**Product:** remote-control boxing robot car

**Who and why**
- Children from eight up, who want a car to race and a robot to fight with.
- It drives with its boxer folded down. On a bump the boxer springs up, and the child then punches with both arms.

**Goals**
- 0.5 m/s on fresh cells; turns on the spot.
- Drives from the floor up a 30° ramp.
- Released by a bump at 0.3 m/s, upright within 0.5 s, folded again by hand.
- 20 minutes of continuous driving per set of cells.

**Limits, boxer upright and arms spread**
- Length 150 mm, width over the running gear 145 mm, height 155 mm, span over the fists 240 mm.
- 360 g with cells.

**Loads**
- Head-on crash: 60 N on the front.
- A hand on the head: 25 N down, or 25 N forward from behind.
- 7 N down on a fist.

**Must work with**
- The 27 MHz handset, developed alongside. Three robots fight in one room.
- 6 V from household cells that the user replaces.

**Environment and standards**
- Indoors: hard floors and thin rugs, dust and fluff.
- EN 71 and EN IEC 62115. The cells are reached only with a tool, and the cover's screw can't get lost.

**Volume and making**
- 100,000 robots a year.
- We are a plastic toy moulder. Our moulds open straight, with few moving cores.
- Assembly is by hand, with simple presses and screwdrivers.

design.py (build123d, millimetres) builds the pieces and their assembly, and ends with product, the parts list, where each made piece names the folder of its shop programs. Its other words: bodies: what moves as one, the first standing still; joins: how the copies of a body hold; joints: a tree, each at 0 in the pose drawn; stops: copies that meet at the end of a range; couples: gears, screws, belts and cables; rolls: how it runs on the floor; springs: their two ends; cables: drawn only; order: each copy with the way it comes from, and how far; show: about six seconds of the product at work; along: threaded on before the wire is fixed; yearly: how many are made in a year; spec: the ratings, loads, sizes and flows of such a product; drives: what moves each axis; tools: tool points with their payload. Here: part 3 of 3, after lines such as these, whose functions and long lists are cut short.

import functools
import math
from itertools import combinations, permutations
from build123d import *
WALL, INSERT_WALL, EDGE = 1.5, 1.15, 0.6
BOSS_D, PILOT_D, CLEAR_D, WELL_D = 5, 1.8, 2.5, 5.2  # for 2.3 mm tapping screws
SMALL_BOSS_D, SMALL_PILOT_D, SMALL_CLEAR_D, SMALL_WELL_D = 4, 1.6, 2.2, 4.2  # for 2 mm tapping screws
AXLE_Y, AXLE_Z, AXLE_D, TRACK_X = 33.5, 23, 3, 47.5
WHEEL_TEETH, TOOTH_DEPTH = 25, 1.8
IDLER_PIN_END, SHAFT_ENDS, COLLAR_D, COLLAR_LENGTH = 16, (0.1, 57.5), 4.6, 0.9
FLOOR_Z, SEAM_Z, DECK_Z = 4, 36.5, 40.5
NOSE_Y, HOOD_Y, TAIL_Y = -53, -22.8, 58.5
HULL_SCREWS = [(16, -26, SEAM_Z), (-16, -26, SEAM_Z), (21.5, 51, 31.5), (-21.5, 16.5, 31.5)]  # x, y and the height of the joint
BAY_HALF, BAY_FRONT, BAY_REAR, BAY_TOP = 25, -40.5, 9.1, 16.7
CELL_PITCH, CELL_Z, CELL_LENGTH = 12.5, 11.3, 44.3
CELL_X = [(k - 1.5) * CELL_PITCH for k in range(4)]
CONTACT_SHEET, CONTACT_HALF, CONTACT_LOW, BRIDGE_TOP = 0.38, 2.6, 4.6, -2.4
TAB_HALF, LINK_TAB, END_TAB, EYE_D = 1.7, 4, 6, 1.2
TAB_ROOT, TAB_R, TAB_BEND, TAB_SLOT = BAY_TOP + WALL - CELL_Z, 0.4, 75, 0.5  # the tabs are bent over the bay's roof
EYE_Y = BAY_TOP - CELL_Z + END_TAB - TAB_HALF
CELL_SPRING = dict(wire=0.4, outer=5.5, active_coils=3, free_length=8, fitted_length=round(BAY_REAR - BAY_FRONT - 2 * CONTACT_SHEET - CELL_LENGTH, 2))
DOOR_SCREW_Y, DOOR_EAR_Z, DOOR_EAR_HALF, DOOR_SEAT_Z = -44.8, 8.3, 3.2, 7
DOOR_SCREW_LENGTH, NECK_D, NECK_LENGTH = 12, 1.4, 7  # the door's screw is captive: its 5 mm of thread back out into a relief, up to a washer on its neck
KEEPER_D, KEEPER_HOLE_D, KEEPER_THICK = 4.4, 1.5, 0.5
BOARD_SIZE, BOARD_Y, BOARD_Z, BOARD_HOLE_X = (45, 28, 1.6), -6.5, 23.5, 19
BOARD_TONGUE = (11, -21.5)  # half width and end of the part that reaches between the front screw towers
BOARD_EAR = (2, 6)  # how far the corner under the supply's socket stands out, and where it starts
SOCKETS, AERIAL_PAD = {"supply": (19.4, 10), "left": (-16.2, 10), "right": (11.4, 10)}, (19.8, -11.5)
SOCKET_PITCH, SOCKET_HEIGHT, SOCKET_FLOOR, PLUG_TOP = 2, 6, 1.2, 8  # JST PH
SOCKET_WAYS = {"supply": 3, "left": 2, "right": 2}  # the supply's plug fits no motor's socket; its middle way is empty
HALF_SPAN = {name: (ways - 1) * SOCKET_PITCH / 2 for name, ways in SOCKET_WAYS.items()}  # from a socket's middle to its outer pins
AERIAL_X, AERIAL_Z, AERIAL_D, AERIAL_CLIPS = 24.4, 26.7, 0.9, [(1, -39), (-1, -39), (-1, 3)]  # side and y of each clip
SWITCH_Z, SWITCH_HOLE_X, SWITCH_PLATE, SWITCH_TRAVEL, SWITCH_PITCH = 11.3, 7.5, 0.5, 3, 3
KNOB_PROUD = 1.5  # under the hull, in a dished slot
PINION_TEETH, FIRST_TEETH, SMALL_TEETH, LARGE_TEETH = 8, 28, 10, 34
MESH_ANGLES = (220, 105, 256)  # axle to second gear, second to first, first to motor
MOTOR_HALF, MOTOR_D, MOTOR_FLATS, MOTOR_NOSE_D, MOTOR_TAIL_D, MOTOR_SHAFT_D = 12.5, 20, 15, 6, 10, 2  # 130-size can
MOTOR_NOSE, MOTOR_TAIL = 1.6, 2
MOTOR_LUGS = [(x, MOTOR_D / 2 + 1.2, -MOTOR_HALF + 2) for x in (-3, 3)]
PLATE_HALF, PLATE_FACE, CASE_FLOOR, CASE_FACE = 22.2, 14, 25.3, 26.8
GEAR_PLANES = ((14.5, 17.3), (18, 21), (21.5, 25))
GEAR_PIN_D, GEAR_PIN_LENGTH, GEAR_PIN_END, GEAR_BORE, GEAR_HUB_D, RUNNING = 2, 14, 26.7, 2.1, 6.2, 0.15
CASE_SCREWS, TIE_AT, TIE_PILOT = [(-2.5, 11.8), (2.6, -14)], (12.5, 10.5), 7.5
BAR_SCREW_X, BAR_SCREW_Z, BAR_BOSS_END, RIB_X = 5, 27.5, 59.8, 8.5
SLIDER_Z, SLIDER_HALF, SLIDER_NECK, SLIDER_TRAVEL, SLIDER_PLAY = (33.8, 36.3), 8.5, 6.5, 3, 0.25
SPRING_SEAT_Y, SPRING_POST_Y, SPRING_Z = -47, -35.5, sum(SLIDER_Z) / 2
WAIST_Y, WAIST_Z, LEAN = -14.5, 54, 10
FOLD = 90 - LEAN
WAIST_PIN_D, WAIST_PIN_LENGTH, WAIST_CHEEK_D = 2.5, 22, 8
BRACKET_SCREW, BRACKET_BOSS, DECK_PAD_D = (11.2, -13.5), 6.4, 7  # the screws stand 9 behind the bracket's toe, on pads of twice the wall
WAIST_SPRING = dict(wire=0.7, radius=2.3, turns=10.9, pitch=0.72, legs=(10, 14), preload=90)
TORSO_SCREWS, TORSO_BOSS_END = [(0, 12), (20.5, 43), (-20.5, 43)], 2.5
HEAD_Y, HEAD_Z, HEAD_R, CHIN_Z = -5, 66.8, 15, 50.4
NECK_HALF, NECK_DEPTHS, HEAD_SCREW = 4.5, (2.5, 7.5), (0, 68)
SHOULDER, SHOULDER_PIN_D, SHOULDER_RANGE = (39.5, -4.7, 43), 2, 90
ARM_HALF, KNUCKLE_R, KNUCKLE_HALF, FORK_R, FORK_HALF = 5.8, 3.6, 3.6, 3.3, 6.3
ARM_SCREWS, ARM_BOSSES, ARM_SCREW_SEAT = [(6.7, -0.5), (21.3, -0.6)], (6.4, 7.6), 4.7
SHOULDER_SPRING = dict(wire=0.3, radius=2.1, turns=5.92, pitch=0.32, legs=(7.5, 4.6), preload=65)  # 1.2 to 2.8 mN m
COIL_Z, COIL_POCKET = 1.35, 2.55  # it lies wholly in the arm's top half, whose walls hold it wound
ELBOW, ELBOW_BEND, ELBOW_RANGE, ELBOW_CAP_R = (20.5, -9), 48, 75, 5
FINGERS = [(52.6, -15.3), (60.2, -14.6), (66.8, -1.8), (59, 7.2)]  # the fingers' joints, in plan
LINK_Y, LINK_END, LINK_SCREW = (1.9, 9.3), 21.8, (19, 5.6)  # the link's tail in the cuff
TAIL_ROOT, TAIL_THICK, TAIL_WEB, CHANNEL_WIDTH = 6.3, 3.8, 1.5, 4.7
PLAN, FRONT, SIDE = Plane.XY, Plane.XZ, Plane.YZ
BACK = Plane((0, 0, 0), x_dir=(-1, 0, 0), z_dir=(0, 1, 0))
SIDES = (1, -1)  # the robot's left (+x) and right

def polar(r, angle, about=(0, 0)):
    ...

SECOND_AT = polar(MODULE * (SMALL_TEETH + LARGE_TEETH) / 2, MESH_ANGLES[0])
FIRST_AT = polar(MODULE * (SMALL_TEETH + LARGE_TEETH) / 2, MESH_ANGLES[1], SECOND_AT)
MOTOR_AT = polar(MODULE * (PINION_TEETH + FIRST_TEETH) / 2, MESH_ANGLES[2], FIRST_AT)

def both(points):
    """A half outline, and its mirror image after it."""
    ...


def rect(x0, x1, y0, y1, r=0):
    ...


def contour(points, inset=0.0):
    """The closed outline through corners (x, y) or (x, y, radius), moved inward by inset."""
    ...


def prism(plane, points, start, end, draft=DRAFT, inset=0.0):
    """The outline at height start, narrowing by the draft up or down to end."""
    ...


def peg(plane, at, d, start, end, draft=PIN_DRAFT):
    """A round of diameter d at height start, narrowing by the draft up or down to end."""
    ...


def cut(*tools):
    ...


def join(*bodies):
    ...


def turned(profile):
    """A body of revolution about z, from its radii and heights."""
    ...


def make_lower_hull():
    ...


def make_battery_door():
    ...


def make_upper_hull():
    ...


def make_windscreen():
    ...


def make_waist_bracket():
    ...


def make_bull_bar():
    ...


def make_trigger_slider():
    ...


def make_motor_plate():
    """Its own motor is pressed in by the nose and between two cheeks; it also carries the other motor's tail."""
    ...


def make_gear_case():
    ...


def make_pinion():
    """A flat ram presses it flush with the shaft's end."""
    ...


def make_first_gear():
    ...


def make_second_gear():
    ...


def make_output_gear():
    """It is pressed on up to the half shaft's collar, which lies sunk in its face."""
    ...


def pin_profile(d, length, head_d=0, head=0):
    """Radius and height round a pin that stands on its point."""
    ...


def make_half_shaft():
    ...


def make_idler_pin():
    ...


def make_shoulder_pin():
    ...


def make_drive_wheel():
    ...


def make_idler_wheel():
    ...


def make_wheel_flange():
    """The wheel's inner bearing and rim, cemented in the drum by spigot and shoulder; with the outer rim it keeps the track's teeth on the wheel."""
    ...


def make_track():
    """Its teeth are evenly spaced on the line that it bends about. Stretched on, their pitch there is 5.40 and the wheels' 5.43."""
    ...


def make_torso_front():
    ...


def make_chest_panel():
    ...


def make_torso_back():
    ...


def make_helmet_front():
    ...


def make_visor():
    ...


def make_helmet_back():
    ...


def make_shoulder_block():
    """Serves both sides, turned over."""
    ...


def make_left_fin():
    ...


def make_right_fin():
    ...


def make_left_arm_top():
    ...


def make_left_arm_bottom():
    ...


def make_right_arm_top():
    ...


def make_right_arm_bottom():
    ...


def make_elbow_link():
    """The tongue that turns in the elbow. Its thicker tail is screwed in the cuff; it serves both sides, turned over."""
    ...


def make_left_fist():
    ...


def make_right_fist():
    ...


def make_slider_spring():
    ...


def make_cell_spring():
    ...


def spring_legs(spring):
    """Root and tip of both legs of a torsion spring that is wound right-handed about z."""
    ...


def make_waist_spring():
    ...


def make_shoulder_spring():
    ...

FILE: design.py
def contact_outline(cells, tab):
    """A contact for one or two cells, about their axes: a strip for each, which passes between the guard ribs and has a tab that goes up
    through the bay's roof, and a bridge under the ribs."""
    top, half = BAY_TOP - CELL_Z, (cells - 1) * CELL_PITCH / 2
    points = [(-half - CONTACT_HALF, -CONTACT_LOW, 1), (half + CONTACT_HALF, -CONTACT_LOW, 1)]
    for x in (half, -half)[:cells]:
        points += [(x + CONTACT_HALF, top), (x + TAB_HALF, top), (x + TAB_HALF, top + tab, 0.8),
                   (x - TAB_HALF, top + tab, 0.8), (x - TAB_HALF, top), (x - CONTACT_HALF, top)]
        if x > 0:
            points += both([(x - CONTACT_HALF, BRIDGE_TOP, 0.4)])
    return points


def flat_contact(cells, tab):
    """A contact as it is stamped; a single one has an eye for its lead."""
    with BuildPart(mode=Mode.PRIVATE) as part:
        with BuildSketch():
            add(Face(contour(contact_outline(cells, tab))))
            if cells == 1:
                with Locations((0, EYE_Y)):
                    Circle(EYE_D / 2, mode=Mode.SUBTRACT)
        extrude(amount=CONTACT_SHEET)
    return part.part


TAB_AXIS = Axis((0, TAB_ROOT, CONTACT_SHEET + TAB_R), (1, 0, 0))
TAB_ARC = math.radians(TAB_BEND) * (TAB_R + CONTACT_SHEET / 2)
BENT_TAB = Pos(TAB_AXIS.position) * Rot(TAB_BEND, 0, 0) * Pos(-TAB_AXIS.position) * Pos(0, -TAB_ARC, 0)


def contact(cells, tab):
    """A contact with its tabs bent over."""
    flat = flat_contact(cells, tab)
    with BuildPart() as part:
        add(flat)
        split(bisect_by=BACK.offset(TAB_ROOT), keep=Keep.BOTTOM)
        revolve(part.faces().group_by(Axis.Y)[-1], TAB_AXIS, TAB_BEND)
        join(*(BENT_TAB * tip for tip in split(flat, BACK.offset(TAB_ROOT + TAB_ARC), mode=Mode.PRIVATE).solids()))
    return part.part


def make_link_contact():
    return contact(2, LINK_TAB)


def make_end_contact():
    return contact(1, END_TAB)


def board_plan():
    x, y = BOARD_SIZE[0] / 2, BOARD_SIZE[1] / 2
    reach, start = BOARD_EAR
    ear = [(x + reach, y), (x + reach, start), (x, start - reach, 1)]
    return [*ear, *both([(x, -y), (BOARD_TONGUE[0], -y, 1), BOARD_TONGUE]), (-x, y)]


def make_receiver_board():
    with BuildPart() as part:
        with BuildSketch():
            add(Face(contour(board_plan())))
            with Locations((BOARD_HOLE_X, 0), (-BOARD_HOLE_X, 0)):
                Circle(CLEAR_D / 2, mode=Mode.SUBTRACT)
            for name, at in SOCKETS.items():
                with Locations(at), GridLocations(SOCKET_PITCH, 0, SOCKET_WAYS[name], 1):
                    Circle(0.75 / 2, mode=Mode.SUBTRACT)
        extrude(amount=BOARD_SIZE[2])
    return part.part


# Bought parts


def make_motor():
    """130-size can; its shaft points along z."""
    with BuildPart() as part:
        with BuildSketch():
            Circle(MOTOR_D / 2)
            Rectangle(MOTOR_FLATS, MOTOR_D, mode=Mode.INTERSECT)
        extrude(amount=MOTOR_HALF, both=True)
        join(peg(PLAN, (0, 0), MOTOR_NOSE_D, MOTOR_HALF, MOTOR_HALF + MOTOR_NOSE, 0), peg(PLAN, (0, 0), MOTOR_TAIL_D, -MOTOR_HALF, -MOTOR_HALF - MOTOR_TAIL, 0))
        with Locations(*((x, y - 1.5, z) for x, y, z in MOTOR_LUGS)):
            Box(0.4, 3, 1.6)
        cut(peg(PLAN, (0, 0), MOTOR_SHAFT_D + 0.06, MOTOR_HALF + 2, -MOTOR_HALF, 0))
    return part.part


def make_motor_shaft():
    return turned([(r, z - MOTOR_HALF + 0.1) for r, z in pin_profile(MOTOR_SHAFT_D, MOTOR_HALF + GEAR_PLANES[0][1])])


def make_switch():
    """Slide switch, its mounting plate on z = 0 and its tags up."""
    with BuildPart() as part:
        Box(19.5, 5.7, SWITCH_PLATE, align=(Align.CENTER, Align.CENTER, Align.MIN))
        Box(10.4, 5.7, 4.8, align=(Align.CENTER, Align.CENTER, Align.MIN))
        with Locations(*((x, 0, 6) for x in (-SWITCH_PITCH, 0, SWITCH_PITCH))):
            Box(0.4, 1.5, 3)
        with Locations((SWITCH_HOLE_X, 0), (-SWITCH_HOLE_X, 0)):
            Hole(SMALL_CLEAR_D / 2)
        Box(3 + SWITCH_TRAVEL, 3.1, 2, mode=Mode.SUBTRACT)
        with Locations((0, 0, 2)):
            Box(5 + SWITCH_TRAVEL, 4.3, 2.1, mode=Mode.SUBTRACT)
    return part.part


def make_switch_knob():
    with BuildPart() as part:
        with Locations((0, 0, 2)):
            Box(4.9, 4.2, 2)
        with Locations((0, 0, 1)):
            Box(3, 3, SWITCH_Z - FLOOR_Z + 1 + KNOB_PROUD, align=(Align.CENTER, Align.CENTER, Align.MAX))
    return part.part


def plug_outline(half, play=0.0):
    """Round the pins, the outer ones half from the middle; the key in front lets the plug in one way only."""
    side, key = half + 1.4 + play, half - 0.5 + play
    return both([(side, 2.2 + play), (side, -1.1 - play), (key, -1.1 - play), (key, -1.7 - 2 * play)])


def make_socket(name):
    """JST B2B-PH-K or B3B-PH-K, standing on z = 0."""
    half = HALF_SPAN[name]
    with BuildPart() as part:
        join(prism(PLAN, rect(-half - 1.95, half + 1.95, -1.7, 2.8), 0, SOCKET_HEIGHT, 0))
        cut(prism(PLAN, plug_outline(half, 0.02), SOCKET_FLOOR, SOCKET_HEIGHT, 0))
        with Locations((0, 0, 0.8)), GridLocations(SOCKET_PITCH, 0, SOCKET_WAYS[name], 1):
            Cylinder(0.35, 8.4)
    return part.part


def make_plug(name):
    """JST PHR-2 or PHR-3, as it sits in its socket."""
    half = HALF_SPAN[name]
    with BuildPart() as part:
        join(prism(PLAN, plug_outline(half), SOCKET_FLOOR, PLUG_TOP, 0), prism(PLAN, rect(-half - 1.9, half + 1.9, -1.7, 2.8), PLUG_TOP - 1, PLUG_TOP, 0))
        with GridLocations(SOCKET_PITCH, 0, SOCKET_WAYS[name], 1):
            Cylinder(0.35, 2 * (SOCKET_HEIGHT - 0.5), mode=Mode.SUBTRACT)
    return part.part


def make_cell():
    return turned([(0, 0), (4.75, 0), (5.15, 0.5), (5.15, 42.6), (4.75, 43.1), (1.85, 43.1), (1.85, CELL_LENGTH), (0, CELL_LENGTH)])


def make_dowel(d, length):
    return turned(pin_profile(d, length))


def make_screw(d, length):
    """Pan-head tapping screw with a cross recess."""
    shank = [(0, -length), (0.1 * d, -length), (d / 2, 0.8 * d - length), (d / 2, 0)]
    head = [(0.95 * d, 0), (0.95 * d, 0.48 * d), (0.64 * d, 0.83 * d), (0, 0.83 * d)]
    with BuildPart() as part:
        add(turned(shank + head))
        with Locations((0, 0, 0.83 * d)):
            Box(d, 0.22 * d, d, mode=Mode.SUBTRACT)
            Box(0.22 * d, d, d, mode=Mode.SUBTRACT)
    return part.part


def make_door_screw():
    with BuildPart() as part:
        add(make_screw(2, DOOR_SCREW_LENGTH))
        cut(turned([(NECK_D / 2, 0), (1.1, 0), (1.1, -NECK_LENGTH), (NECK_D / 2, -NECK_LENGTH)]))
    return part.part


def make_door_washer():
    return turned([(KEEPER_HOLE_D / 2, 0), (KEEPER_D / 2, 0), (KEEPER_D / 2, KEEPER_THICK), (KEEPER_HOLE_D / 2, KEEPER_THICK)])


# Places

TORSO = Pos(0, WAIST_Y, WAIST_Z) * Rot(-LEAN, 0, 0)
HEAD = TORSO * Pos(0, HEAD_Y, 0)
ARM = {side: TORSO * Pos(side * SHOULDER[0], *SHOULDER[1:]) for side in SIDES}
FORK = {side: ARM[side] * Rot(0, 90 - 90 * side, 0) for side in SIDES}
FOREARM = {side: ARM[side] * Pos(side * ELBOW[0], ELBOW[1]) * Rot(0, 0, -side * ELBOW_BEND) for side in SIDES}
OUTWARD = {side: Rot(0, 0, 90 - 90 * side) * SIDE.location for side in SIDES}
GEARBOX = {side: Pos(0, AXLE_Y, AXLE_Z) * OUTWARD[side] for side in SIDES}
DRIVER, IDLER = ({side: Pos(side * TRACK_X, y, AXLE_Z) * OUTWARD[side] for side in SIDES} for y in (AXLE_Y, -AXLE_Y))
WAIST_COIL = Plane((0, WAIST_Y, WAIST_Z), x_dir=(0, *polar(1, 158)), z_dir=(-1, 0, 0)).location
SHOULDER_COIL = {side: FORK[side] * Pos(0, 0, side * COIL_Z) * Rot(0, 0, 90) for side in SIDES}
SOCKET_SEATS = {name: Pos(x, BOARD_Y + y, BOARD_Z + BOARD_SIZE[2]) for name, (x, y) in SOCKETS.items()}
DOWN, AHEAD, ASTERN = Rot(180, 0, 0), FRONT.location, BACK.location


def meshed(phase, line, teeth, mate):
    """How a gear of mate teeth stands, which lies along line from a gear that stands at phase."""
    return line + 180 + 180 / mate - (phase - line) * teeth / mate


SECOND_PHASE = meshed(0, MESH_ANGLES[0], LARGE_TEETH, SMALL_TEETH)
FIRST_PHASE = meshed(SECOND_PHASE, MESH_ANGLES[1], LARGE_TEETH, SMALL_TEETH)
PINION_PHASE = meshed(FIRST_PHASE, MESH_ANGLES[2], FIRST_TEETH, PINION_TEETH)
LINK_SEATS = [Pos(-CELL_PITCH, BAY_FRONT, CELL_Z) * ASTERN, Pos(0, BAY_REAR, CELL_Z) * AHEAD, Pos(CELL_PITCH, BAY_FRONT, CELL_Z) * ASTERN]
CONTACT_FACES = (BAY_FRONT + CONTACT_SHEET, BAY_REAR - CONTACT_SHEET)
CELL_SEATS = [Pos(x, CONTACT_FACES[k % 2], CELL_Z) * (ASTERN, AHEAD)[k % 2] for k, x in enumerate(CELL_X)]  # at each cell's minus

if __name__ == "__main__":
    drive_wheel, idler_wheel, wheel_flange, track = make_drive_wheel(), make_idler_wheel(), make_wheel_flange(), make_track()
    motor_plate, gear_case, motor, motor_shaft = make_motor_plate(), make_gear_case(), make_motor(), make_motor_shaft()
    pinion, first_gear, second_gear, output_gear = make_pinion(), make_first_gear(), make_second_gear(), make_output_gear()
    half_shaft, idler_pin, shoulder_pin, gear_pin = make_half_shaft(), make_idler_pin(), make_shoulder_pin(), make_dowel(GEAR_PIN_D, GEAR_PIN_LENGTH)
    shoulder_block, shoulder_spring, elbow_link = make_shoulder_block(), make_shoulder_spring(), make_elbow_link()
    link_contact, end_contact, cell_spring, cell = make_link_contact(), make_end_contact(), make_cell_spring(), make_cell()
    socket, plug = make_socket("left"), make_plug("left")
    long_screw, arm_screw, small_screw = make_screw(2.3, 8), make_screw(2, 8), make_screw(2, 6)
    assembly = Compound(children=[
        Pos() * make_lower_hull(),  # Lower hull-1
        Pos() * make_upper_hull(),  # Upper hull-1
        Pos() * make_windscreen(),  # Windscreen-1
        Pos() * make_battery_door(),  # Battery door-1
        Pos() * make_waist_bracket(),  # Waist bracket-1
        Pos() * make_bull_bar(),  # Bull bar-1
        Pos() * make_trigger_slider(),  # Trigger slider-1
        Pos(0, SPRING_SEAT_Y, SPRING_Z) * ASTERN * make_slider_spring(),  # Slider spring-1
        *[GEARBOX[s] * motor_plate for s in SIDES],  # Motor plate
        *[GEARBOX[s] * gear_case for s in SIDES],  # Gear case
        *[GEARBOX[s] * Pos(MOTOR_AT) * motor for s in SIDES],  # Motor
        *[GEARBOX[s] * Pos(MOTOR_AT) * motor_shaft for s in SIDES],  # Motor shaft
        *[GEARBOX[s] * Pos(MOTOR_AT) * Rot(0, 0, PINION_PHASE) * pinion for s in SIDES],  # Pinion
        *[GEARBOX[s] * Pos(FIRST_AT) * Rot(0, 0, FIRST_PHASE) * first_gear for s in SIDES],  # First gear
        *[GEARBOX[s] * Pos(SECOND_AT) * Rot(0, 0, SECOND_PHASE) * second_gear for s in SIDES],  # Second gear
        *[GEARBOX[s] * output_gear for s in SIDES],  # Output gear
        *[GEARBOX[s] * Pos(*at, GEAR_PIN_END - GEAR_PIN_LENGTH) * gear_pin for s in SIDES for at in (FIRST_AT, SECOND_AT)],  # Gear pin
        *[GEARBOX[s] * Pos(0, 0, SHAFT_ENDS[0]) * half_shaft for s in SIDES],  # Half shaft
        *[DRIVER[s] * drive_wheel for s in SIDES],  # Drive wheel
        *[IDLER[s] * Rot(0, 0, 180 / WHEEL_TEETH) * idler_wheel for s in SIDES],  # Idler wheel
        *[axle[s] * wheel_flange for axle in (DRIVER, IDLER) for s in SIDES],  # Wheel flange

        *[IDLER[s] * Pos(0, 0, IDLER_PIN_END - TRACK_X) * idler_pin for s in SIDES],  # Idler pin
        *[Pos(s * TRACK_X, 0, AXLE_Z) * SIDE.location * track for s in SIDES],  # Track
        TORSO * make_torso_front(),  # Torso front-1
        TORSO * make_chest_panel(),  # Chest panel-1
        TORSO * make_torso_back(),  # Torso back-1
        TORSO * SIDE.location * Pos(0, 0, -WAIST_PIN_LENGTH / 2) * make_dowel(WAIST_PIN_D, WAIST_PIN_LENGTH),  # Waist pin-1
        WAIST_COIL * make_waist_spring(),  # Waist spring-1
        HEAD * make_helmet_front(),  # Helmet front-1
        HEAD * make_visor(),  # Visor-1
        HEAD * make_helmet_back(),  # Helmet back-1
        *[FORK[s] * shoulder_block for s in SIDES],  # Shoulder block
        *[SHOULDER_COIL[s] * shoulder_spring for s in SIDES],  # Shoulder spring
        *[ARM[s] * Pos(0, 0, FORK_HALF - 0.3) * DOWN * shoulder_pin for s in SIDES],  # Shoulder pin
        ARM[1] * make_left_fin(),  # Left fin-1
        ARM[-1] * make_right_fin(),  # Right fin-1
        ARM[1] * make_left_arm_top(),  # Left arm top-1
        ARM[1] * make_left_arm_bottom(),  # Left arm bottom-1
        ARM[-1] * make_right_arm_top(),  # Right arm top-1
        ARM[-1] * make_right_arm_bottom(),  # Right arm bottom-1
        *[FOREARM[s] * Rot(0, 90 - 90 * s, 0) * elbow_link for s in SIDES],  # Elbow link
        FOREARM[1] * make_left_fist(),  # Left fist-1
        FOREARM[-1] * make_right_fist(),  # Right fist-1
        Pos(0, BOARD_Y, BOARD_Z) * make_receiver_board(),  # Receiver board-1
        *[SOCKET_SEATS[hand] * socket for hand in ("left", "right")],  # Socket
        *[SOCKET_SEATS[hand] * plug for hand in ("left", "right")],  # Plug
        SOCKET_SEATS["supply"] * make_socket("supply"),  # Supply socket-1
        SOCKET_SEATS["supply"] * make_plug("supply"),  # Supply plug-1
        Pos(0, AXLE_Y, SWITCH_Z) * make_switch(),  # Switch-1
        Pos(SWITCH_TRAVEL / 2, AXLE_Y, SWITCH_Z) * make_switch_knob(),  # Switch knob-1
        *[seat * link_contact for seat in LINK_SEATS],  # Link contact
        *[Pos(x, BAY_REAR, CELL_Z) * AHEAD * end_contact for x in CELL_X[::3]],  # End contact
        *[seat * cell_spring for seat in CELL_SEATS],  # Cell spring
        *[seat * Pos(0, 0, CELL_SPRING["fitted_length"]) * cell for seat in CELL_SEATS],  # Cell
        *[Pos(x, y, z - WALL) * DOWN * long_screw for x, y, z in HULL_SCREWS],  # Hull screw
        *[Pos(s * BRACKET_SCREW[0], BRACKET_SCREW[1], DECK_Z - 2 * WALL) * DOWN * long_screw for s in SIDES],  # Bracket screw
        *[GEARBOX[s] * Pos(*at, MOTOR_HALF) * DOWN * long_screw for s in SIDES for at in CASE_SCREWS],  # Case screw
        *[GEARBOX[s] * Pos(*TIE_AT, PLATE_FACE) * long_screw for s in SIDES],  # Tie screw
        *[TORSO * ASTERN * Pos(*at, TORSO_BOSS_END + WALL) * long_screw for at in TORSO_SCREWS],  # Torso screw
        HEAD * ASTERN * Pos(*HEAD_SCREW, TORSO_BOSS_END + WALL) * long_screw,  # Helmet screw-1
        *[Pos(s * BAR_SCREW_X, WALL - BAR_BOSS_END + 0.03, BAR_SCREW_Z) * ASTERN * small_screw for s in SIDES],  # Bar screw
        *[Pos(s * BOARD_HOLE_X, BOARD_Y, BOARD_Z + BOARD_SIZE[2]) * small_screw for s in SIDES],  # Board screw
        *[ARM[s] * Pos(s * x, y, -ARM_SCREW_SEAT) * DOWN * arm_screw for s in SIDES for x, y in ARM_SCREWS],  # Arm screw
        *[FOREARM[s] * Pos(s * LINK_SCREW[0], LINK_SCREW[1], -TAIL_WEB / 2) * DOWN * small_screw for s in SIDES],  # Link screw
        *[Pos(s * SWITCH_HOLE_X, AXLE_Y, SWITCH_Z + SWITCH_PLATE) * small_screw for s in SIDES],  # Switch screw
        Pos(0, DOOR_SCREW_Y, DOOR_SEAT_Z) * DOWN * make_door_screw(),  # Door screw-1
        Pos(0, DOOR_SCREW_Y, DOOR_EAR_Z) * make_door_washer(),  # Door washer-1
    ])

BLUE, ORANGE, BLACK, WHITE = "#1590ea plastic", "#ffa92e plastic", "#1c1c1e plastic", "#f0ede4 plastic"
MADE = [
    ("ABS", BLUE, ["Lower hull", "Upper hull", "Battery door", "Waist bracket", "Bull bar", "Torso front", "Torso back", "Helmet front", "Helmet back",
                   "Shoulder block", "Left arm top", "Left arm bottom", "Right arm top", "Right arm bottom"]),
    ("ABS", BLACK, ["Drive wheel", "Idler wheel", "Wheel flange", "Left fin", "Right fin", "Chest panel", "Visor", "Windscreen"]),
    ("ABS", WHITE, ["Motor plate", "Gear case"]),
    ("PP", ORANGE, ["Left fist", "Right fist"]),
    ("TPE", ORANGE, ["Track"]),
    ("acetal (POM)", "#fb9a1e plastic", ["Elbow link"]),
    ("acetal (POM)", BLUE, ["Trigger slider"]),
    ("acetal (POM)", WHITE, ["Pinion", "Second gear"]),
    ("PA6", WHITE, ["First gear", "Output gear"]),
    ("cold-heading steel C10C", "nickel", ["Half shaft", "Idler pin", "Shoulder pin"]),
    ("spring steel", "steel", ["Slider spring", "Waist spring", "Shoulder spring"]),
    ("spring steel", "nickel", ["Cell spring"]),
    ("steel DC01", "nickel", ["Link contact", "End contact"]),
    ("FR4", "green", ["Receiver board"]),
]
pieces = {name: {"folder": name.lower().replace(" ", "_"), "material": material, "finish": finish} for material, finish, names in MADE for name in names}
for name in ("Link contact", "End contact"):
    pieces[name]["set"] = True
MOTOR = ("brushed DC motor, 130 size, 6 V 0.36 A, 1 mN m at 11000 rpm, shaft ordered with a knurled end of 4.8 mm, "
         "100 nF across its tags, stall PTC of 0.4 A hold in its end cap")
SWITCH = "miniature slide switch with ears, holes 15 mm apart, 30 V 2 A"
BOUGHT = {
    "Motor": {"bought": MOTOR, "finish": "zinc steel", "material": "steel", "grams": 16.5},
    "Motor shaft": {"bought": MOTOR, "finish": "steel", "material": "steel", "grams": 0.7},
    "Switch": {"bought": SWITCH, "finish": "zinc steel", "material": "steel", "grams": 0.8},
    "Switch knob": {"bought": SWITCH, "finish": BLACK, "material": "acetal (POM)", "grams": 0.1},
    "Socket": {"bought": "JST B2B-PH-K socket, 2 ways, 2 A", "finish": WHITE, "material": "PA6", "grams": 0.1},
    "Plug": {"bought": "JST PHR-2 keyed plug, 2 ways, 2 A, crimped on its leads", "finish": WHITE, "material": "PA6", "grams": 0.1},
    "Supply socket": {"bought": "JST B3B-PH-K socket, 3 ways, 2 A", "finish": WHITE, "material": "PA6", "grams": 0.15},
    "Supply plug": {"bought": "JST PHR-3 keyed plug, 3 ways, 2 A, its outer ways crimped on the leads", "finish": WHITE, "material": "PA6", "grams": 0.15},
    "Cell": {"bought": "CELL AAA", "grams": 11.5},
    "Gear pin": {"bought": "ISO2338 2x14"},
    "Waist pin": {"bought": "ISO2338 2.5x22"},
    **{f"{name} screw": {"bought": "TAPPING 2.3x8"} for name in ("Hull", "Bracket", "Case", "Tie", "Torso", "Helmet")},
    **{f"{name} screw": {"bought": "TAPPING 2x6"} for name in ("Bar", "Board", "Link", "Switch")},
    "Door screw": {"bought": "captive tapping screw 2 x 12, necked under the head", "finish": "zinc steel", "material": "steel", "grams": 0.3,
                   "threads": [{"male": True, "d": 2, "pitch": -0.9, "from": [0, 0, -NECK_LENGTH], "to": [0, 0, -DOOR_SCREW_LENGTH]}]},
    "Door washer": {"bought": "nylon retaining washer for 2 mm screws, 4.4 x 1.5 x 0.5", "finish": WHITE, "material": "PA6", "grams": 0.01, "flexible": True},
    "Arm screw": {"bought": "TAPPING 2x8"},
}


def spot(place, *point):
    """A point of a placed frame, in the robot's."""
    return [round(v, 3) for v in (place * Pos(*point)).position]


def way(place, *direction):
    return [round(v, 5) for v in (place * Pos(*direction)).position - place.position]


def put(copies, source=None, travel=30):
    step = {"put": [copies] if isinstance(copies, str) else list(copies)}
    return {**step, "from": source, "travel": travel} if source else step


def group(name, *steps):
    return {"group": name, "steps": list(steps)}


def several(name, *numbers):
    return [f"{name}-{n}" for n in numbers]


def hinge(name, on, at, axis, **more):
    return {"name": name, "type": "hinge", "on": on, "moves": name, "at": at, "axis": axis, **more}


def wire(colour, *points):
    """A lead inside the hull, through (point, direction): 24 AWG from the cells, 26 AWG elsewhere."""
    through = [["frame", list(point), list(direction)] for point, direction in points]
    return {"d": 1.1 if colour in ("red", "black") else 0.9, "finish": f"{colour} plastic", "through": through}


ABOVE, BELOW, ACROSS = [0, 0, 1], [0, 0, -1], [1, 0, 0]
TORSO_UP, TORSO_DOWN, BEHIND, BEFORE = (way(TORSO, *d) for d in ((0, 0, 1), (0, 0, -1), (0, 1, 0), (0, -1, 0)))
WAIST_TIPS = [spot(WAIST_COIL, tip) for _, tip in spring_legs(WAIST_SPRING)]

bodies = {
    "frame": ["Lower hull-1"],
    "bumper": ["Trigger slider-1", "Bull bar-1", *several("Bar screw", 1, 2)],
    "switch": ["Switch knob-1"],
    "torso": ["Torso front-1", "Torso back-1", "Waist pin-1", "Helmet front-1", "Helmet back-1", "Helmet screw-1", "Chest panel-1", "Visor-1",
              "Left fin-1", "Right fin-1", *several("Torso screw", 1, 2, 3), *several("Shoulder block", 1, 2), *several("Shoulder pin", 1, 2)],
}
joints = [
    {"name": "bumper", "type": "slide", "on": "frame", "moves": "bumper", "at": [0, NOSE_Y, SPRING_Z], "axis": [0, 1, 0], "range": [0, SLIDER_TRAVEL]},
    {"name": "switch", "type": "slide", "on": "frame", "moves": "switch", "at": [0, AXLE_Y, SWITCH_Z], "axis": ACROSS, "range": [-SWITCH_TRAVEL, 0]},
    # As the torso is pressed down, the hook's ramp pushes the slider back by itself
    {"name": "waist", "type": "hinge", "on": "frame", "moves": "torso", "at": [0, WAIST_Y, WAIST_Z], "axis": [-1, 0, 0], "range": [0, FOLD],
     "after": {"bumper": SLIDER_TRAVEL}},
]
stops = [
    {"joint": "bumper", "at": 0, "between": ["Trigger slider-1", "Lower hull-1"]},
    {"joint": "bumper", "at": SLIDER_TRAVEL, "between": ["Trigger slider-1", "Lower hull-1"]},
    {"joint": "switch", "at": 0, "between": ["Switch knob-1", "Switch-1"]},
    {"joint": "switch", "at": -SWITCH_TRAVEL, "between": ["Switch knob-1", "Switch-1"]},
    {"joint": "waist", "at": 0, "between": ["Torso front-1", "Waist bracket-1"]},
    {"joint": "waist", "at": FOLD, "between": ["Torso back-1", "Upper hull-1"]},
]
springs = [
    {"copy": "Slider spring-1", "from": ["bumper", [0, SPRING_SEAT_Y, SPRING_Z]], "to": ["frame", [0, SPRING_POST_Y, SPRING_Z]]},
    {"copy": "Waist spring-1", "from": ["frame", WAIST_TIPS[0]], "to": ["torso", WAIST_TIPS[1]]},
]
CONTACT_SPRINGS = [("Link contact-1", 1), ("Link contact-2", 2), ("Link contact-3", 3), ("End contact-2", 4)]
joins = [[f"Cell spring-{n}", plate, "solder"] for plate, n in CONTACT_SPRINGS]
joins += [[plate, "Lower hull-1", "stake"] for plate in (*several("Link contact", 1, 2, 3), *several("End contact", 1, 2))]
joins += [["Chest panel-1", "Torso front-1", "glue"], ["Visor-1", "Helmet front-1", "glue"], ["Windscreen-1", "Upper hull-1", "glue"]]  # solvent cement
sockets, plugs = [*several("Socket", 1, 2), "Supply socket-1"], [*several("Plug", 1, 2), "Supply plug-1"]
joins += [[copy, "Receiver board-1", "solder"] for copy in sockets] + [[*pair, "press"] for pair in zip(plugs, sockets)]
couples, drives, tools, gear_units, arms, running_gear = [], [], [], [], [], []

for n, side, hand in ((1, 1, "left"), (2, -1, "right")):
    out, inward, Hand = [side, 0, 0], [-side, 0, 0], hand.capitalize()
    pins, case_screws, arm_screws = (several(name, 2 * n - 1, 2 * n) for name in ("Gear pin", "Case screw", "Arm screw"))
    top, bottom, glove, block, shoulder_fin = f"{Hand} arm top-1", f"{Hand} arm bottom-1", f"{Hand} fist-1", f"Shoulder block-{n}", f"{Hand} fin-1"
    link, link_screw, flanges = f"Elbow link-{n}", f"Link screw-{n}", several("Wheel flange", n, n + 2)

    # The drive: motor, three spur stages of 40.5 to 1 in all, rear wheel, track, idler. The axles run in greased holes, at 270 rpm.
    train = {
        f"{hand} wheel": ((0, 0), [f"Output gear-{n}", f"Half shaft-{n}", f"Drive wheel-{n}", flanges[0]]),
        f"{hand} second gear": (SECOND_AT, [f"Second gear-{n}"]),
        f"{hand} first gear": (FIRST_AT, [f"First gear-{n}"]),
        f"{hand} rotor": (MOTOR_AT, [f"Pinion-{n}", f"Motor shaft-{n}"]),
    }
    for name, (at, copies) in train.items():
        bodies[name] = copies
        joints.append(hinge(name, "frame", spot(GEARBOX[side], *at, GEAR_PLANES[1][0]), ACROSS))
    ratios = (LARGE_TEETH / SMALL_TEETH, LARGE_TEETH / SMALL_TEETH, FIRST_TEETH / PINION_TEETH)
    for slow, fast, ratio in zip(train, list(train)[1:], ratios):
        couples.append({"follows": fast, "drive": slow, "ratio": -ratio, "between": [bodies[fast][0], bodies[slow][0]]})
    bodies[f"{hand} idler"] = [f"Idler wheel-{n}", flanges[1]]
    joints.append(hinge(f"{hand} idler", "frame", spot(IDLER[side], 0, 0, 0), ACROSS))
    couples.append({"follows": f"{hand} idler", "drive": f"{hand} wheel", "between": [f"Idler wheel-{n}", f"Drive wheel-{n}"], "belt": f"Track-{n}"})
    drives.append({"joint": f"{hand} wheel", "by": [f"Motor-{n}", f"Motor shaft-{n}"], "rated": 0.028, "peak": 0.07, "speed": 1620})
    pressed = {f"Pinion-{n}": f"Motor shaft-{n}", f"Output gear-{n}": f"Half shaft-{n}", f"Drive wheel-{n}": f"Half shaft-{n}",
               f"Motor-{n}": f"Motor plate-{n}", f"Idler pin-{n}": "Lower hull-1", f"Shoulder pin-{n}": block}
    joins += [[a, b, "press"] for a, b in pressed.items()]
    joins += [[flange, f"{kind} wheel-{n}", "glue"] for flange, kind in zip(flanges, ("Drive", "Idler"))]  # solvent cement
    joins += [[pin, f"{wall}-{n}", "press"] for pin in pins for wall in ("Gear case", "Motor plate")]
    gear_units += [
        group(f"{hand} shaft", put(f"Half shaft-{n}"), put(f"Output gear-{n}", inward)),
        group(f"{hand} motor", put([f"Motor-{n}", f"Motor shaft-{n}"]), put(f"Pinion-{n}", out)),
        group(f"{hand} gears", put(f"Gear case-{n}"), put(pins, inward), put(f"@{hand} shaft", inward, 55), put(f"Second gear-{n}", inward),
              put(f"First gear-{n}", inward), put(f"Motor plate-{n}", inward), put(case_screws, inward, 40), put(f"@{hand} motor", inward, 45)),
    ]
    # The track is stretched over the rims last.
    running_gear += [
        group(f"{hand} driver", put(f"Drive wheel-{n}"), put(flanges[0], inward)), put(f"@{hand} driver", out, 40),
        group(f"{hand} idler", put(f"Idler wheel-{n}"), put(flanges[1], inward)), put(f"@{hand} idler", out, 40), put(f"Idler pin-{n}", out, 50),
        put(f"Track-{n}", out, 40),
    ]

    # The arm has no motor: a light spring spreads it, and reversing a spin of the hull throws it forward.
    # The elbow is free, and the fist's own inertia moves it
    swing = TORSO_DOWN if side > 0 else TORSO_UP
    bodies[f"{hand} shoulder"], bodies[f"{hand} elbow"] = [top, bottom, *arm_screws], [link, link_screw, glove]
    joints += [hinge(f"{hand} shoulder", "torso", spot(ARM[side], 0, 0, 0), swing, range=[0, SHOULDER_RANGE]),
               hinge(f"{hand} elbow", f"{hand} shoulder", spot(FOREARM[side], 0, 0, 0), swing, range=[0, ELBOW_RANGE], holds_by="load")]
    stops += [{"joint": f"{hand} shoulder", "at": at, "between": [top, block]} for at in (0, SHOULDER_RANGE)]
    stops += [{"joint": f"{hand} elbow", "at": at, "between": [link, top]} for at in (0, ELBOW_RANGE)]
    tips = [spot(SHOULDER_COIL[side], tip) for _, tip in spring_legs(SHOULDER_SPRING)]
    springs.append({"copy": f"Shoulder spring-{n}", "from": [f"{hand} shoulder", tips[0]], "to": ["torso", tips[1]]})
    tools.append({"on": glove, "at": spot(FOREARM[side], side * FINGERS[2][0], FINGERS[2][1], 0), "payload_kg": 0})
    joins.append([shoulder_fin, block, "glue"])  # on its foot and its key
    arms += [
        group(f"{hand} forearm", put(glove), put(link, way(FOREARM[side], -side, 0, 0)), put(link_screw, TORSO_DOWN)),
        group(f"{hand} limb", put(top), put(f"@{hand} forearm", TORSO_DOWN, 40), put(f"Shoulder spring-{n}", TORSO_DOWN),
              put(bottom, TORSO_DOWN), put(arm_screws, TORSO_DOWN)),
        group(f"{hand} arm", put(block), put(f"@{hand} limb", BEFORE), put(f"Shoulder pin-{n}", TORSO_DOWN), put(shoulder_fin, BEFORE)),
    ]

order = [
    put("Lower hull-1"),
    *(group(f"contact {n}", put(plate), put(f"Cell spring-{n}", [0, 1 if n % 2 else -1, 0])) for plate, n in CONTACT_SPRINGS),
    *(put(f"@contact {n}", BELOW) for _, n in CONTACT_SPRINGS),
    put("End contact-1", BELOW),
    put(["Switch-1", "Switch knob-1"], ABOVE, 40), put(several("Switch screw", 1, 2), ABOVE, 40),
    *gear_units,
    group("gearbox", put("@left gears"), put("@right gears", [-1, 0, 0], 40), put("Tie screw-1", ACROSS), put("Tie screw-2", [-1, 0, 0])),
    put("@gearbox", ABOVE, 40),
    group("receiver", put("Receiver board-1"), put(sockets, ABOVE)),
    put("@receiver", ABOVE), put(several("Board screw", 1, 2), ABOVE), put(plugs, ABOVE),
    group("trigger", put("Trigger slider-1"), {"put": ["Slider spring-1"], "path": [[0, 5.3, 0], [0, 0, 15]]},
          put("Bull bar-1", [0, -1, 0]), put(several("Bar screw", 1, 2), [0, 1, 0], 80)),
    put("@trigger", ABOVE, 40),
    *arms,
    group("helmet", put("Helmet front-1"), put("Visor-1", BEFORE), put("Helmet back-1", BEHIND), put("Helmet screw-1", BEHIND)),
    group("hinge", put("Waist bracket-1"), put("Waist spring-1", [0, 1, 0]), put("Waist pin-1", ACROSS)),
    group("figure", put("Torso front-1"), put("Chest panel-1", BEFORE), put("@helmet", BEHIND, 40), put("@left arm", BEHIND, 70), put("@right arm", BEHIND, 70),
          {"put": ["@hinge"], "path": [way(TORSO, 0, 2.2, 0), way(TORSO, 0, 0, -25)]}, put("Torso back-1", BEHIND), put(several("Torso screw", 1, 2, 3), BEHIND)),
    group("top", put("Upper hull-1"), put("Windscreen-1", ABOVE), put("@figure", ABOVE, 40), put(several("Bracket screw", 1, 2), BELOW)),
    put("@top", ABOVE, 40), put(several("Hull screw", 1, 2, 3, 4), BELOW, 45),
    *running_gear,
    put(several("Cell", 1, 2, 3, 4), BELOW),
    put("Door washer-1", BELOW),  # the screw's thread snaps through it when it is first driven
    {"put": ["Battery door-1"], "path": [[0, -2.5, -0.5], [0, 0, -20]], "turn": {"at": [0, BAY_REAR + 2, FLOOR_Z + WALL], "axis": ACROSS, "angle": 12}},
    put("Door screw-1", BELOW),
]

# Supply: four AAA cells in series, 6 V; 0.7 A at the motors' rated torque, 1.5 A with both stalled. Plus (red) runs from its end contact through
# the slide switch, minus (black) straight to Supply plug-1; behind it lie the board's resettable fuse of 0.75 A, against shorts, and a MOSFET against
# a reversed pack. The switch is the stop: it cuts every rail.
# 6 V rail: two H-bridges of four MOSFETs and two drivers each. The yellow pair (Plug-1) goes to the left motor, the blue pair (Plug-2) to the right.
# Both motors are wired alike, pin 2 to the plus tag, and with that tag plus turn clockwise seen from the shaft's end. They face opposite ways,
# and the board reverses the right one.
# A stalled motor draws 0.6 A or more. Its own PTC warms with it and trips on that by 65 C, under the 80 C that the ABS plates bear.
# 3.3 V rail: MCP1703A regulator, 2 mA, for the 27 MHz detector, its slicer and the decoder; a diode and 100 uF carry it through 0.1 s of a reversal's dip.
# The aerial (white) is soldered to the loose board and lies round the nose in three clips, with a free end.
# The supply's leads are soldered to contacts and switch and laid on the floor before the gearbox goes in; the motors come with their leads.
# There are no brakes, encoders or sensors, and no lead crosses a joint
RISE, FALL, AFT, FORE, LEFTWARD, RIGHTWARD = (0, 0, 1), (0, 0, -1), (0, 1, 0), (0, -1, 0), (1, 0, 0), (-1, 0, 0)
WAYS = {name: [spot(seat, side * HALF_SPAN[name], 0, PLUG_TOP) for side in SIDES] for name, seat in SOCKET_SEATS.items()}
LUGS = {side: [spot(GEARBOX[side] * Pos(MOTOR_AT), x, y - 0.4, z) for x, y, z in MOTOR_LUGS] for side in SIDES}  # minus, plus
EYES = [spot(Pos(x, BAY_REAR, CELL_Z) * AHEAD * BENT_TAB, 0, EYE_Y, CONTACT_SHEET / 2) for x in CELL_X[::3]]
TAGS = [(x, AXLE_Y, SWITCH_Z + 6.5) for x in (0, SWITCH_PITCH)]
GAP_Y, UNDER_MOTOR_Z, OVER_MOTOR_Z, OVER_TIE_Z = BAY_REAR + WALL + 1, FLOOR_Z + WALL + 0.9, 29.2, 37.4


def to_switch(x, tag):
    """Down between bay and motor, under the motor, and up to a tag."""
    return [((x, GAP_Y, 17), FALL), ((x, GAP_Y, 12), FALL), ((x, 17, UNDER_MOTOR_Z), AFT), ((x, 24, UNDER_MOTOR_Z), AFT), ((tag[0], 29.1, 12), RISE),
            ((tag[0], 29.1, 14), RISE), (tag, AFT)]


cables = [
    wire("red", (EYES[0], LEFTWARD), ((-11.5, 9.3, 20.6), (0.8, 0.6, 0)), *to_switch(-6.5, TAGS[0])),
    wire("red", (WAYS["supply"][0], RISE), ((20.8, 7, 36.6), (-0.3, 0.95, 0)), ((19.4, 10.5, 32), FALL), ((14, 10, 26.5), RIGHTWARD), ((8, GAP_Y, 24.5), (-0.9, 0.1, -0.4)),
         *to_switch(SWITCH_PITCH, TAGS[1])),
    wire("black", (WAYS["supply"][1], RISE), ((17.4, 6.8, 36.5), AFT), ((17.4, 10.1, 33), FALL), ((18.2, 9.2, 23.5), FALL), (EYES[1], FORE)),
    wire("yellow", (WAYS["left"][0], RISE), ((-12.6, 6.5, 36.2), (0.6, 0.8, 0)), ((-10.9, 12, 32), (0.1, 0.7, -0.7)), (LUGS[1][0], AFT)),
    wire("yellow", (WAYS["left"][1], RISE), ((-13.2, 5.2, 37.6), (0.8, 0.6, 0)), ((-9.4, 12, 33), (0, 0.7, -0.7)), ((-9.2, 18.5, OVER_MOTOR_Z), AFT),
         (LUGS[1][1], (-0.5, 0.85, 0))),
    wire("blue", (WAYS["right"][0], RISE), ((11.4, 8, OVER_TIE_Z), AFT), ((10, 23, OVER_TIE_Z), AFT), ((8.8, 34, 33.5), (-0.1, 0.85, -0.5)),
         ((8.2, 44, OVER_MOTOR_Z), AFT), (LUGS[-1][0], (0.7, 0.7, 0))),
    wire("blue", (WAYS["right"][1], RISE), ((9.8, 8, OVER_TIE_Z), AFT), ((8.6, 23, OVER_TIE_Z), AFT), ((8.6, 30, 32), (0, 0.7, -0.7)),
         ((10.2, 37, OVER_MOTOR_Z), AFT), (LUGS[-1][1], AFT)),
    wire("white", ((AERIAL_PAD[0], BOARD_Y + AERIAL_PAD[1], BOARD_Z + BOARD_SIZE[2]), RISE), ((22.4, -21, 28.6), (0.5, -0.85, 0)),
         ((AERIAL_X, -30, AERIAL_Z + 0.3), FORE), ((AERIAL_X, -40, AERIAL_Z), FORE),
         *(((x, -47, AERIAL_Z), RIGHTWARD) for x in (16, -16)), *(((-AERIAL_X, y, AERIAL_Z), AFT) for y in (-40, 5))),
]


def drive(degrees):
    return {"left wheel": degrees, "right wheel": degrees}


def punch(left, right):
    return {"left shoulder": left, "left elbow": left / 2, "right shoulder": right, "right elbow": right / 2}


RAMP_MEETS, RAMP_LEFT, RAMP_PUSH = 63, 73, 2.5  # between these angles of the fold the catch window's edge runs down the ramp and drives the slider back

show = [
    {"move": {"waist": RAMP_MEETS}, "seconds": 0.7},
    {"move": {"waist": RAMP_LEFT, "bumper": RAMP_PUSH}, "seconds": 0.3},
    {"move": {"waist": FOLD}, "seconds": 0.15},
    {"move": {"bumper": 0}, "seconds": 0.15},
    {"move": drive(360), "seconds": 1},
    {"move": {"bumper": SLIDER_TRAVEL}, "seconds": 0.15},
    {"move": {"waist": 0}, "seconds": 0.3},
    {"move": {"bumper": 0, **drive(120)}, "seconds": 0.6},
    {"move": {**drive(260), **punch(75, 0)}, "seconds": 0.5},
    {"move": {**drive(140), **punch(0, 0)}, "seconds": 0.45},
    {"move": {**drive(280), **punch(0, 75)}, "seconds": 0.5},
    {"move": {**drive(160), **punch(0, 0)}, "seconds": 0.45},
    {"move": {**drive(320), **punch(45, 45)}, "seconds": 0.5},
    {"move": {**drive(0), **punch(0, 0)}, "seconds": 0.8},
]

product = {
    "name": "Radio-controlled boxing robot on tracks",
    "yearly": 100000,
    "pieces": {**pieces, **BOUGHT},
    "bodies": bodies,
    "joins": joins,
    "joints": joints,
    "stops": stops,
    "couples": couples,
    "springs": springs,
    "cables": cables,
    "rolls": {"along": [0, -1, 0], "wheels": [["left wheel", "Drive wheel-1"], ["right wheel", "Drive wheel-2"]], "driven_by": "left wheel"},
    "drives": drives,
    "tools": tools,
    "order": order,
    "show": show,
    "spec": {"size": [None, 135, None], "grams": 320, "volts": 6,
             "loads": [{"on": "Bull bar-1", "newtons": 60, "way": [0, 1, 0]},  # a crash at full speed: 68 mJ over about 2 mm
                       {"on": "Left fist-1", "newtons": 7, "way": BELOW, "at": spot(FOREARM[1], 50, 0, 14)},  # more tips the robot over
                       {"on": "Helmet front-1", "newtons": 25, "way": TORSO_DOWN},  # a hand
                       {"on": "Helmet back-1", "newtons": 25, "way": BEFORE}]},  # a hand, against the upright stop
}
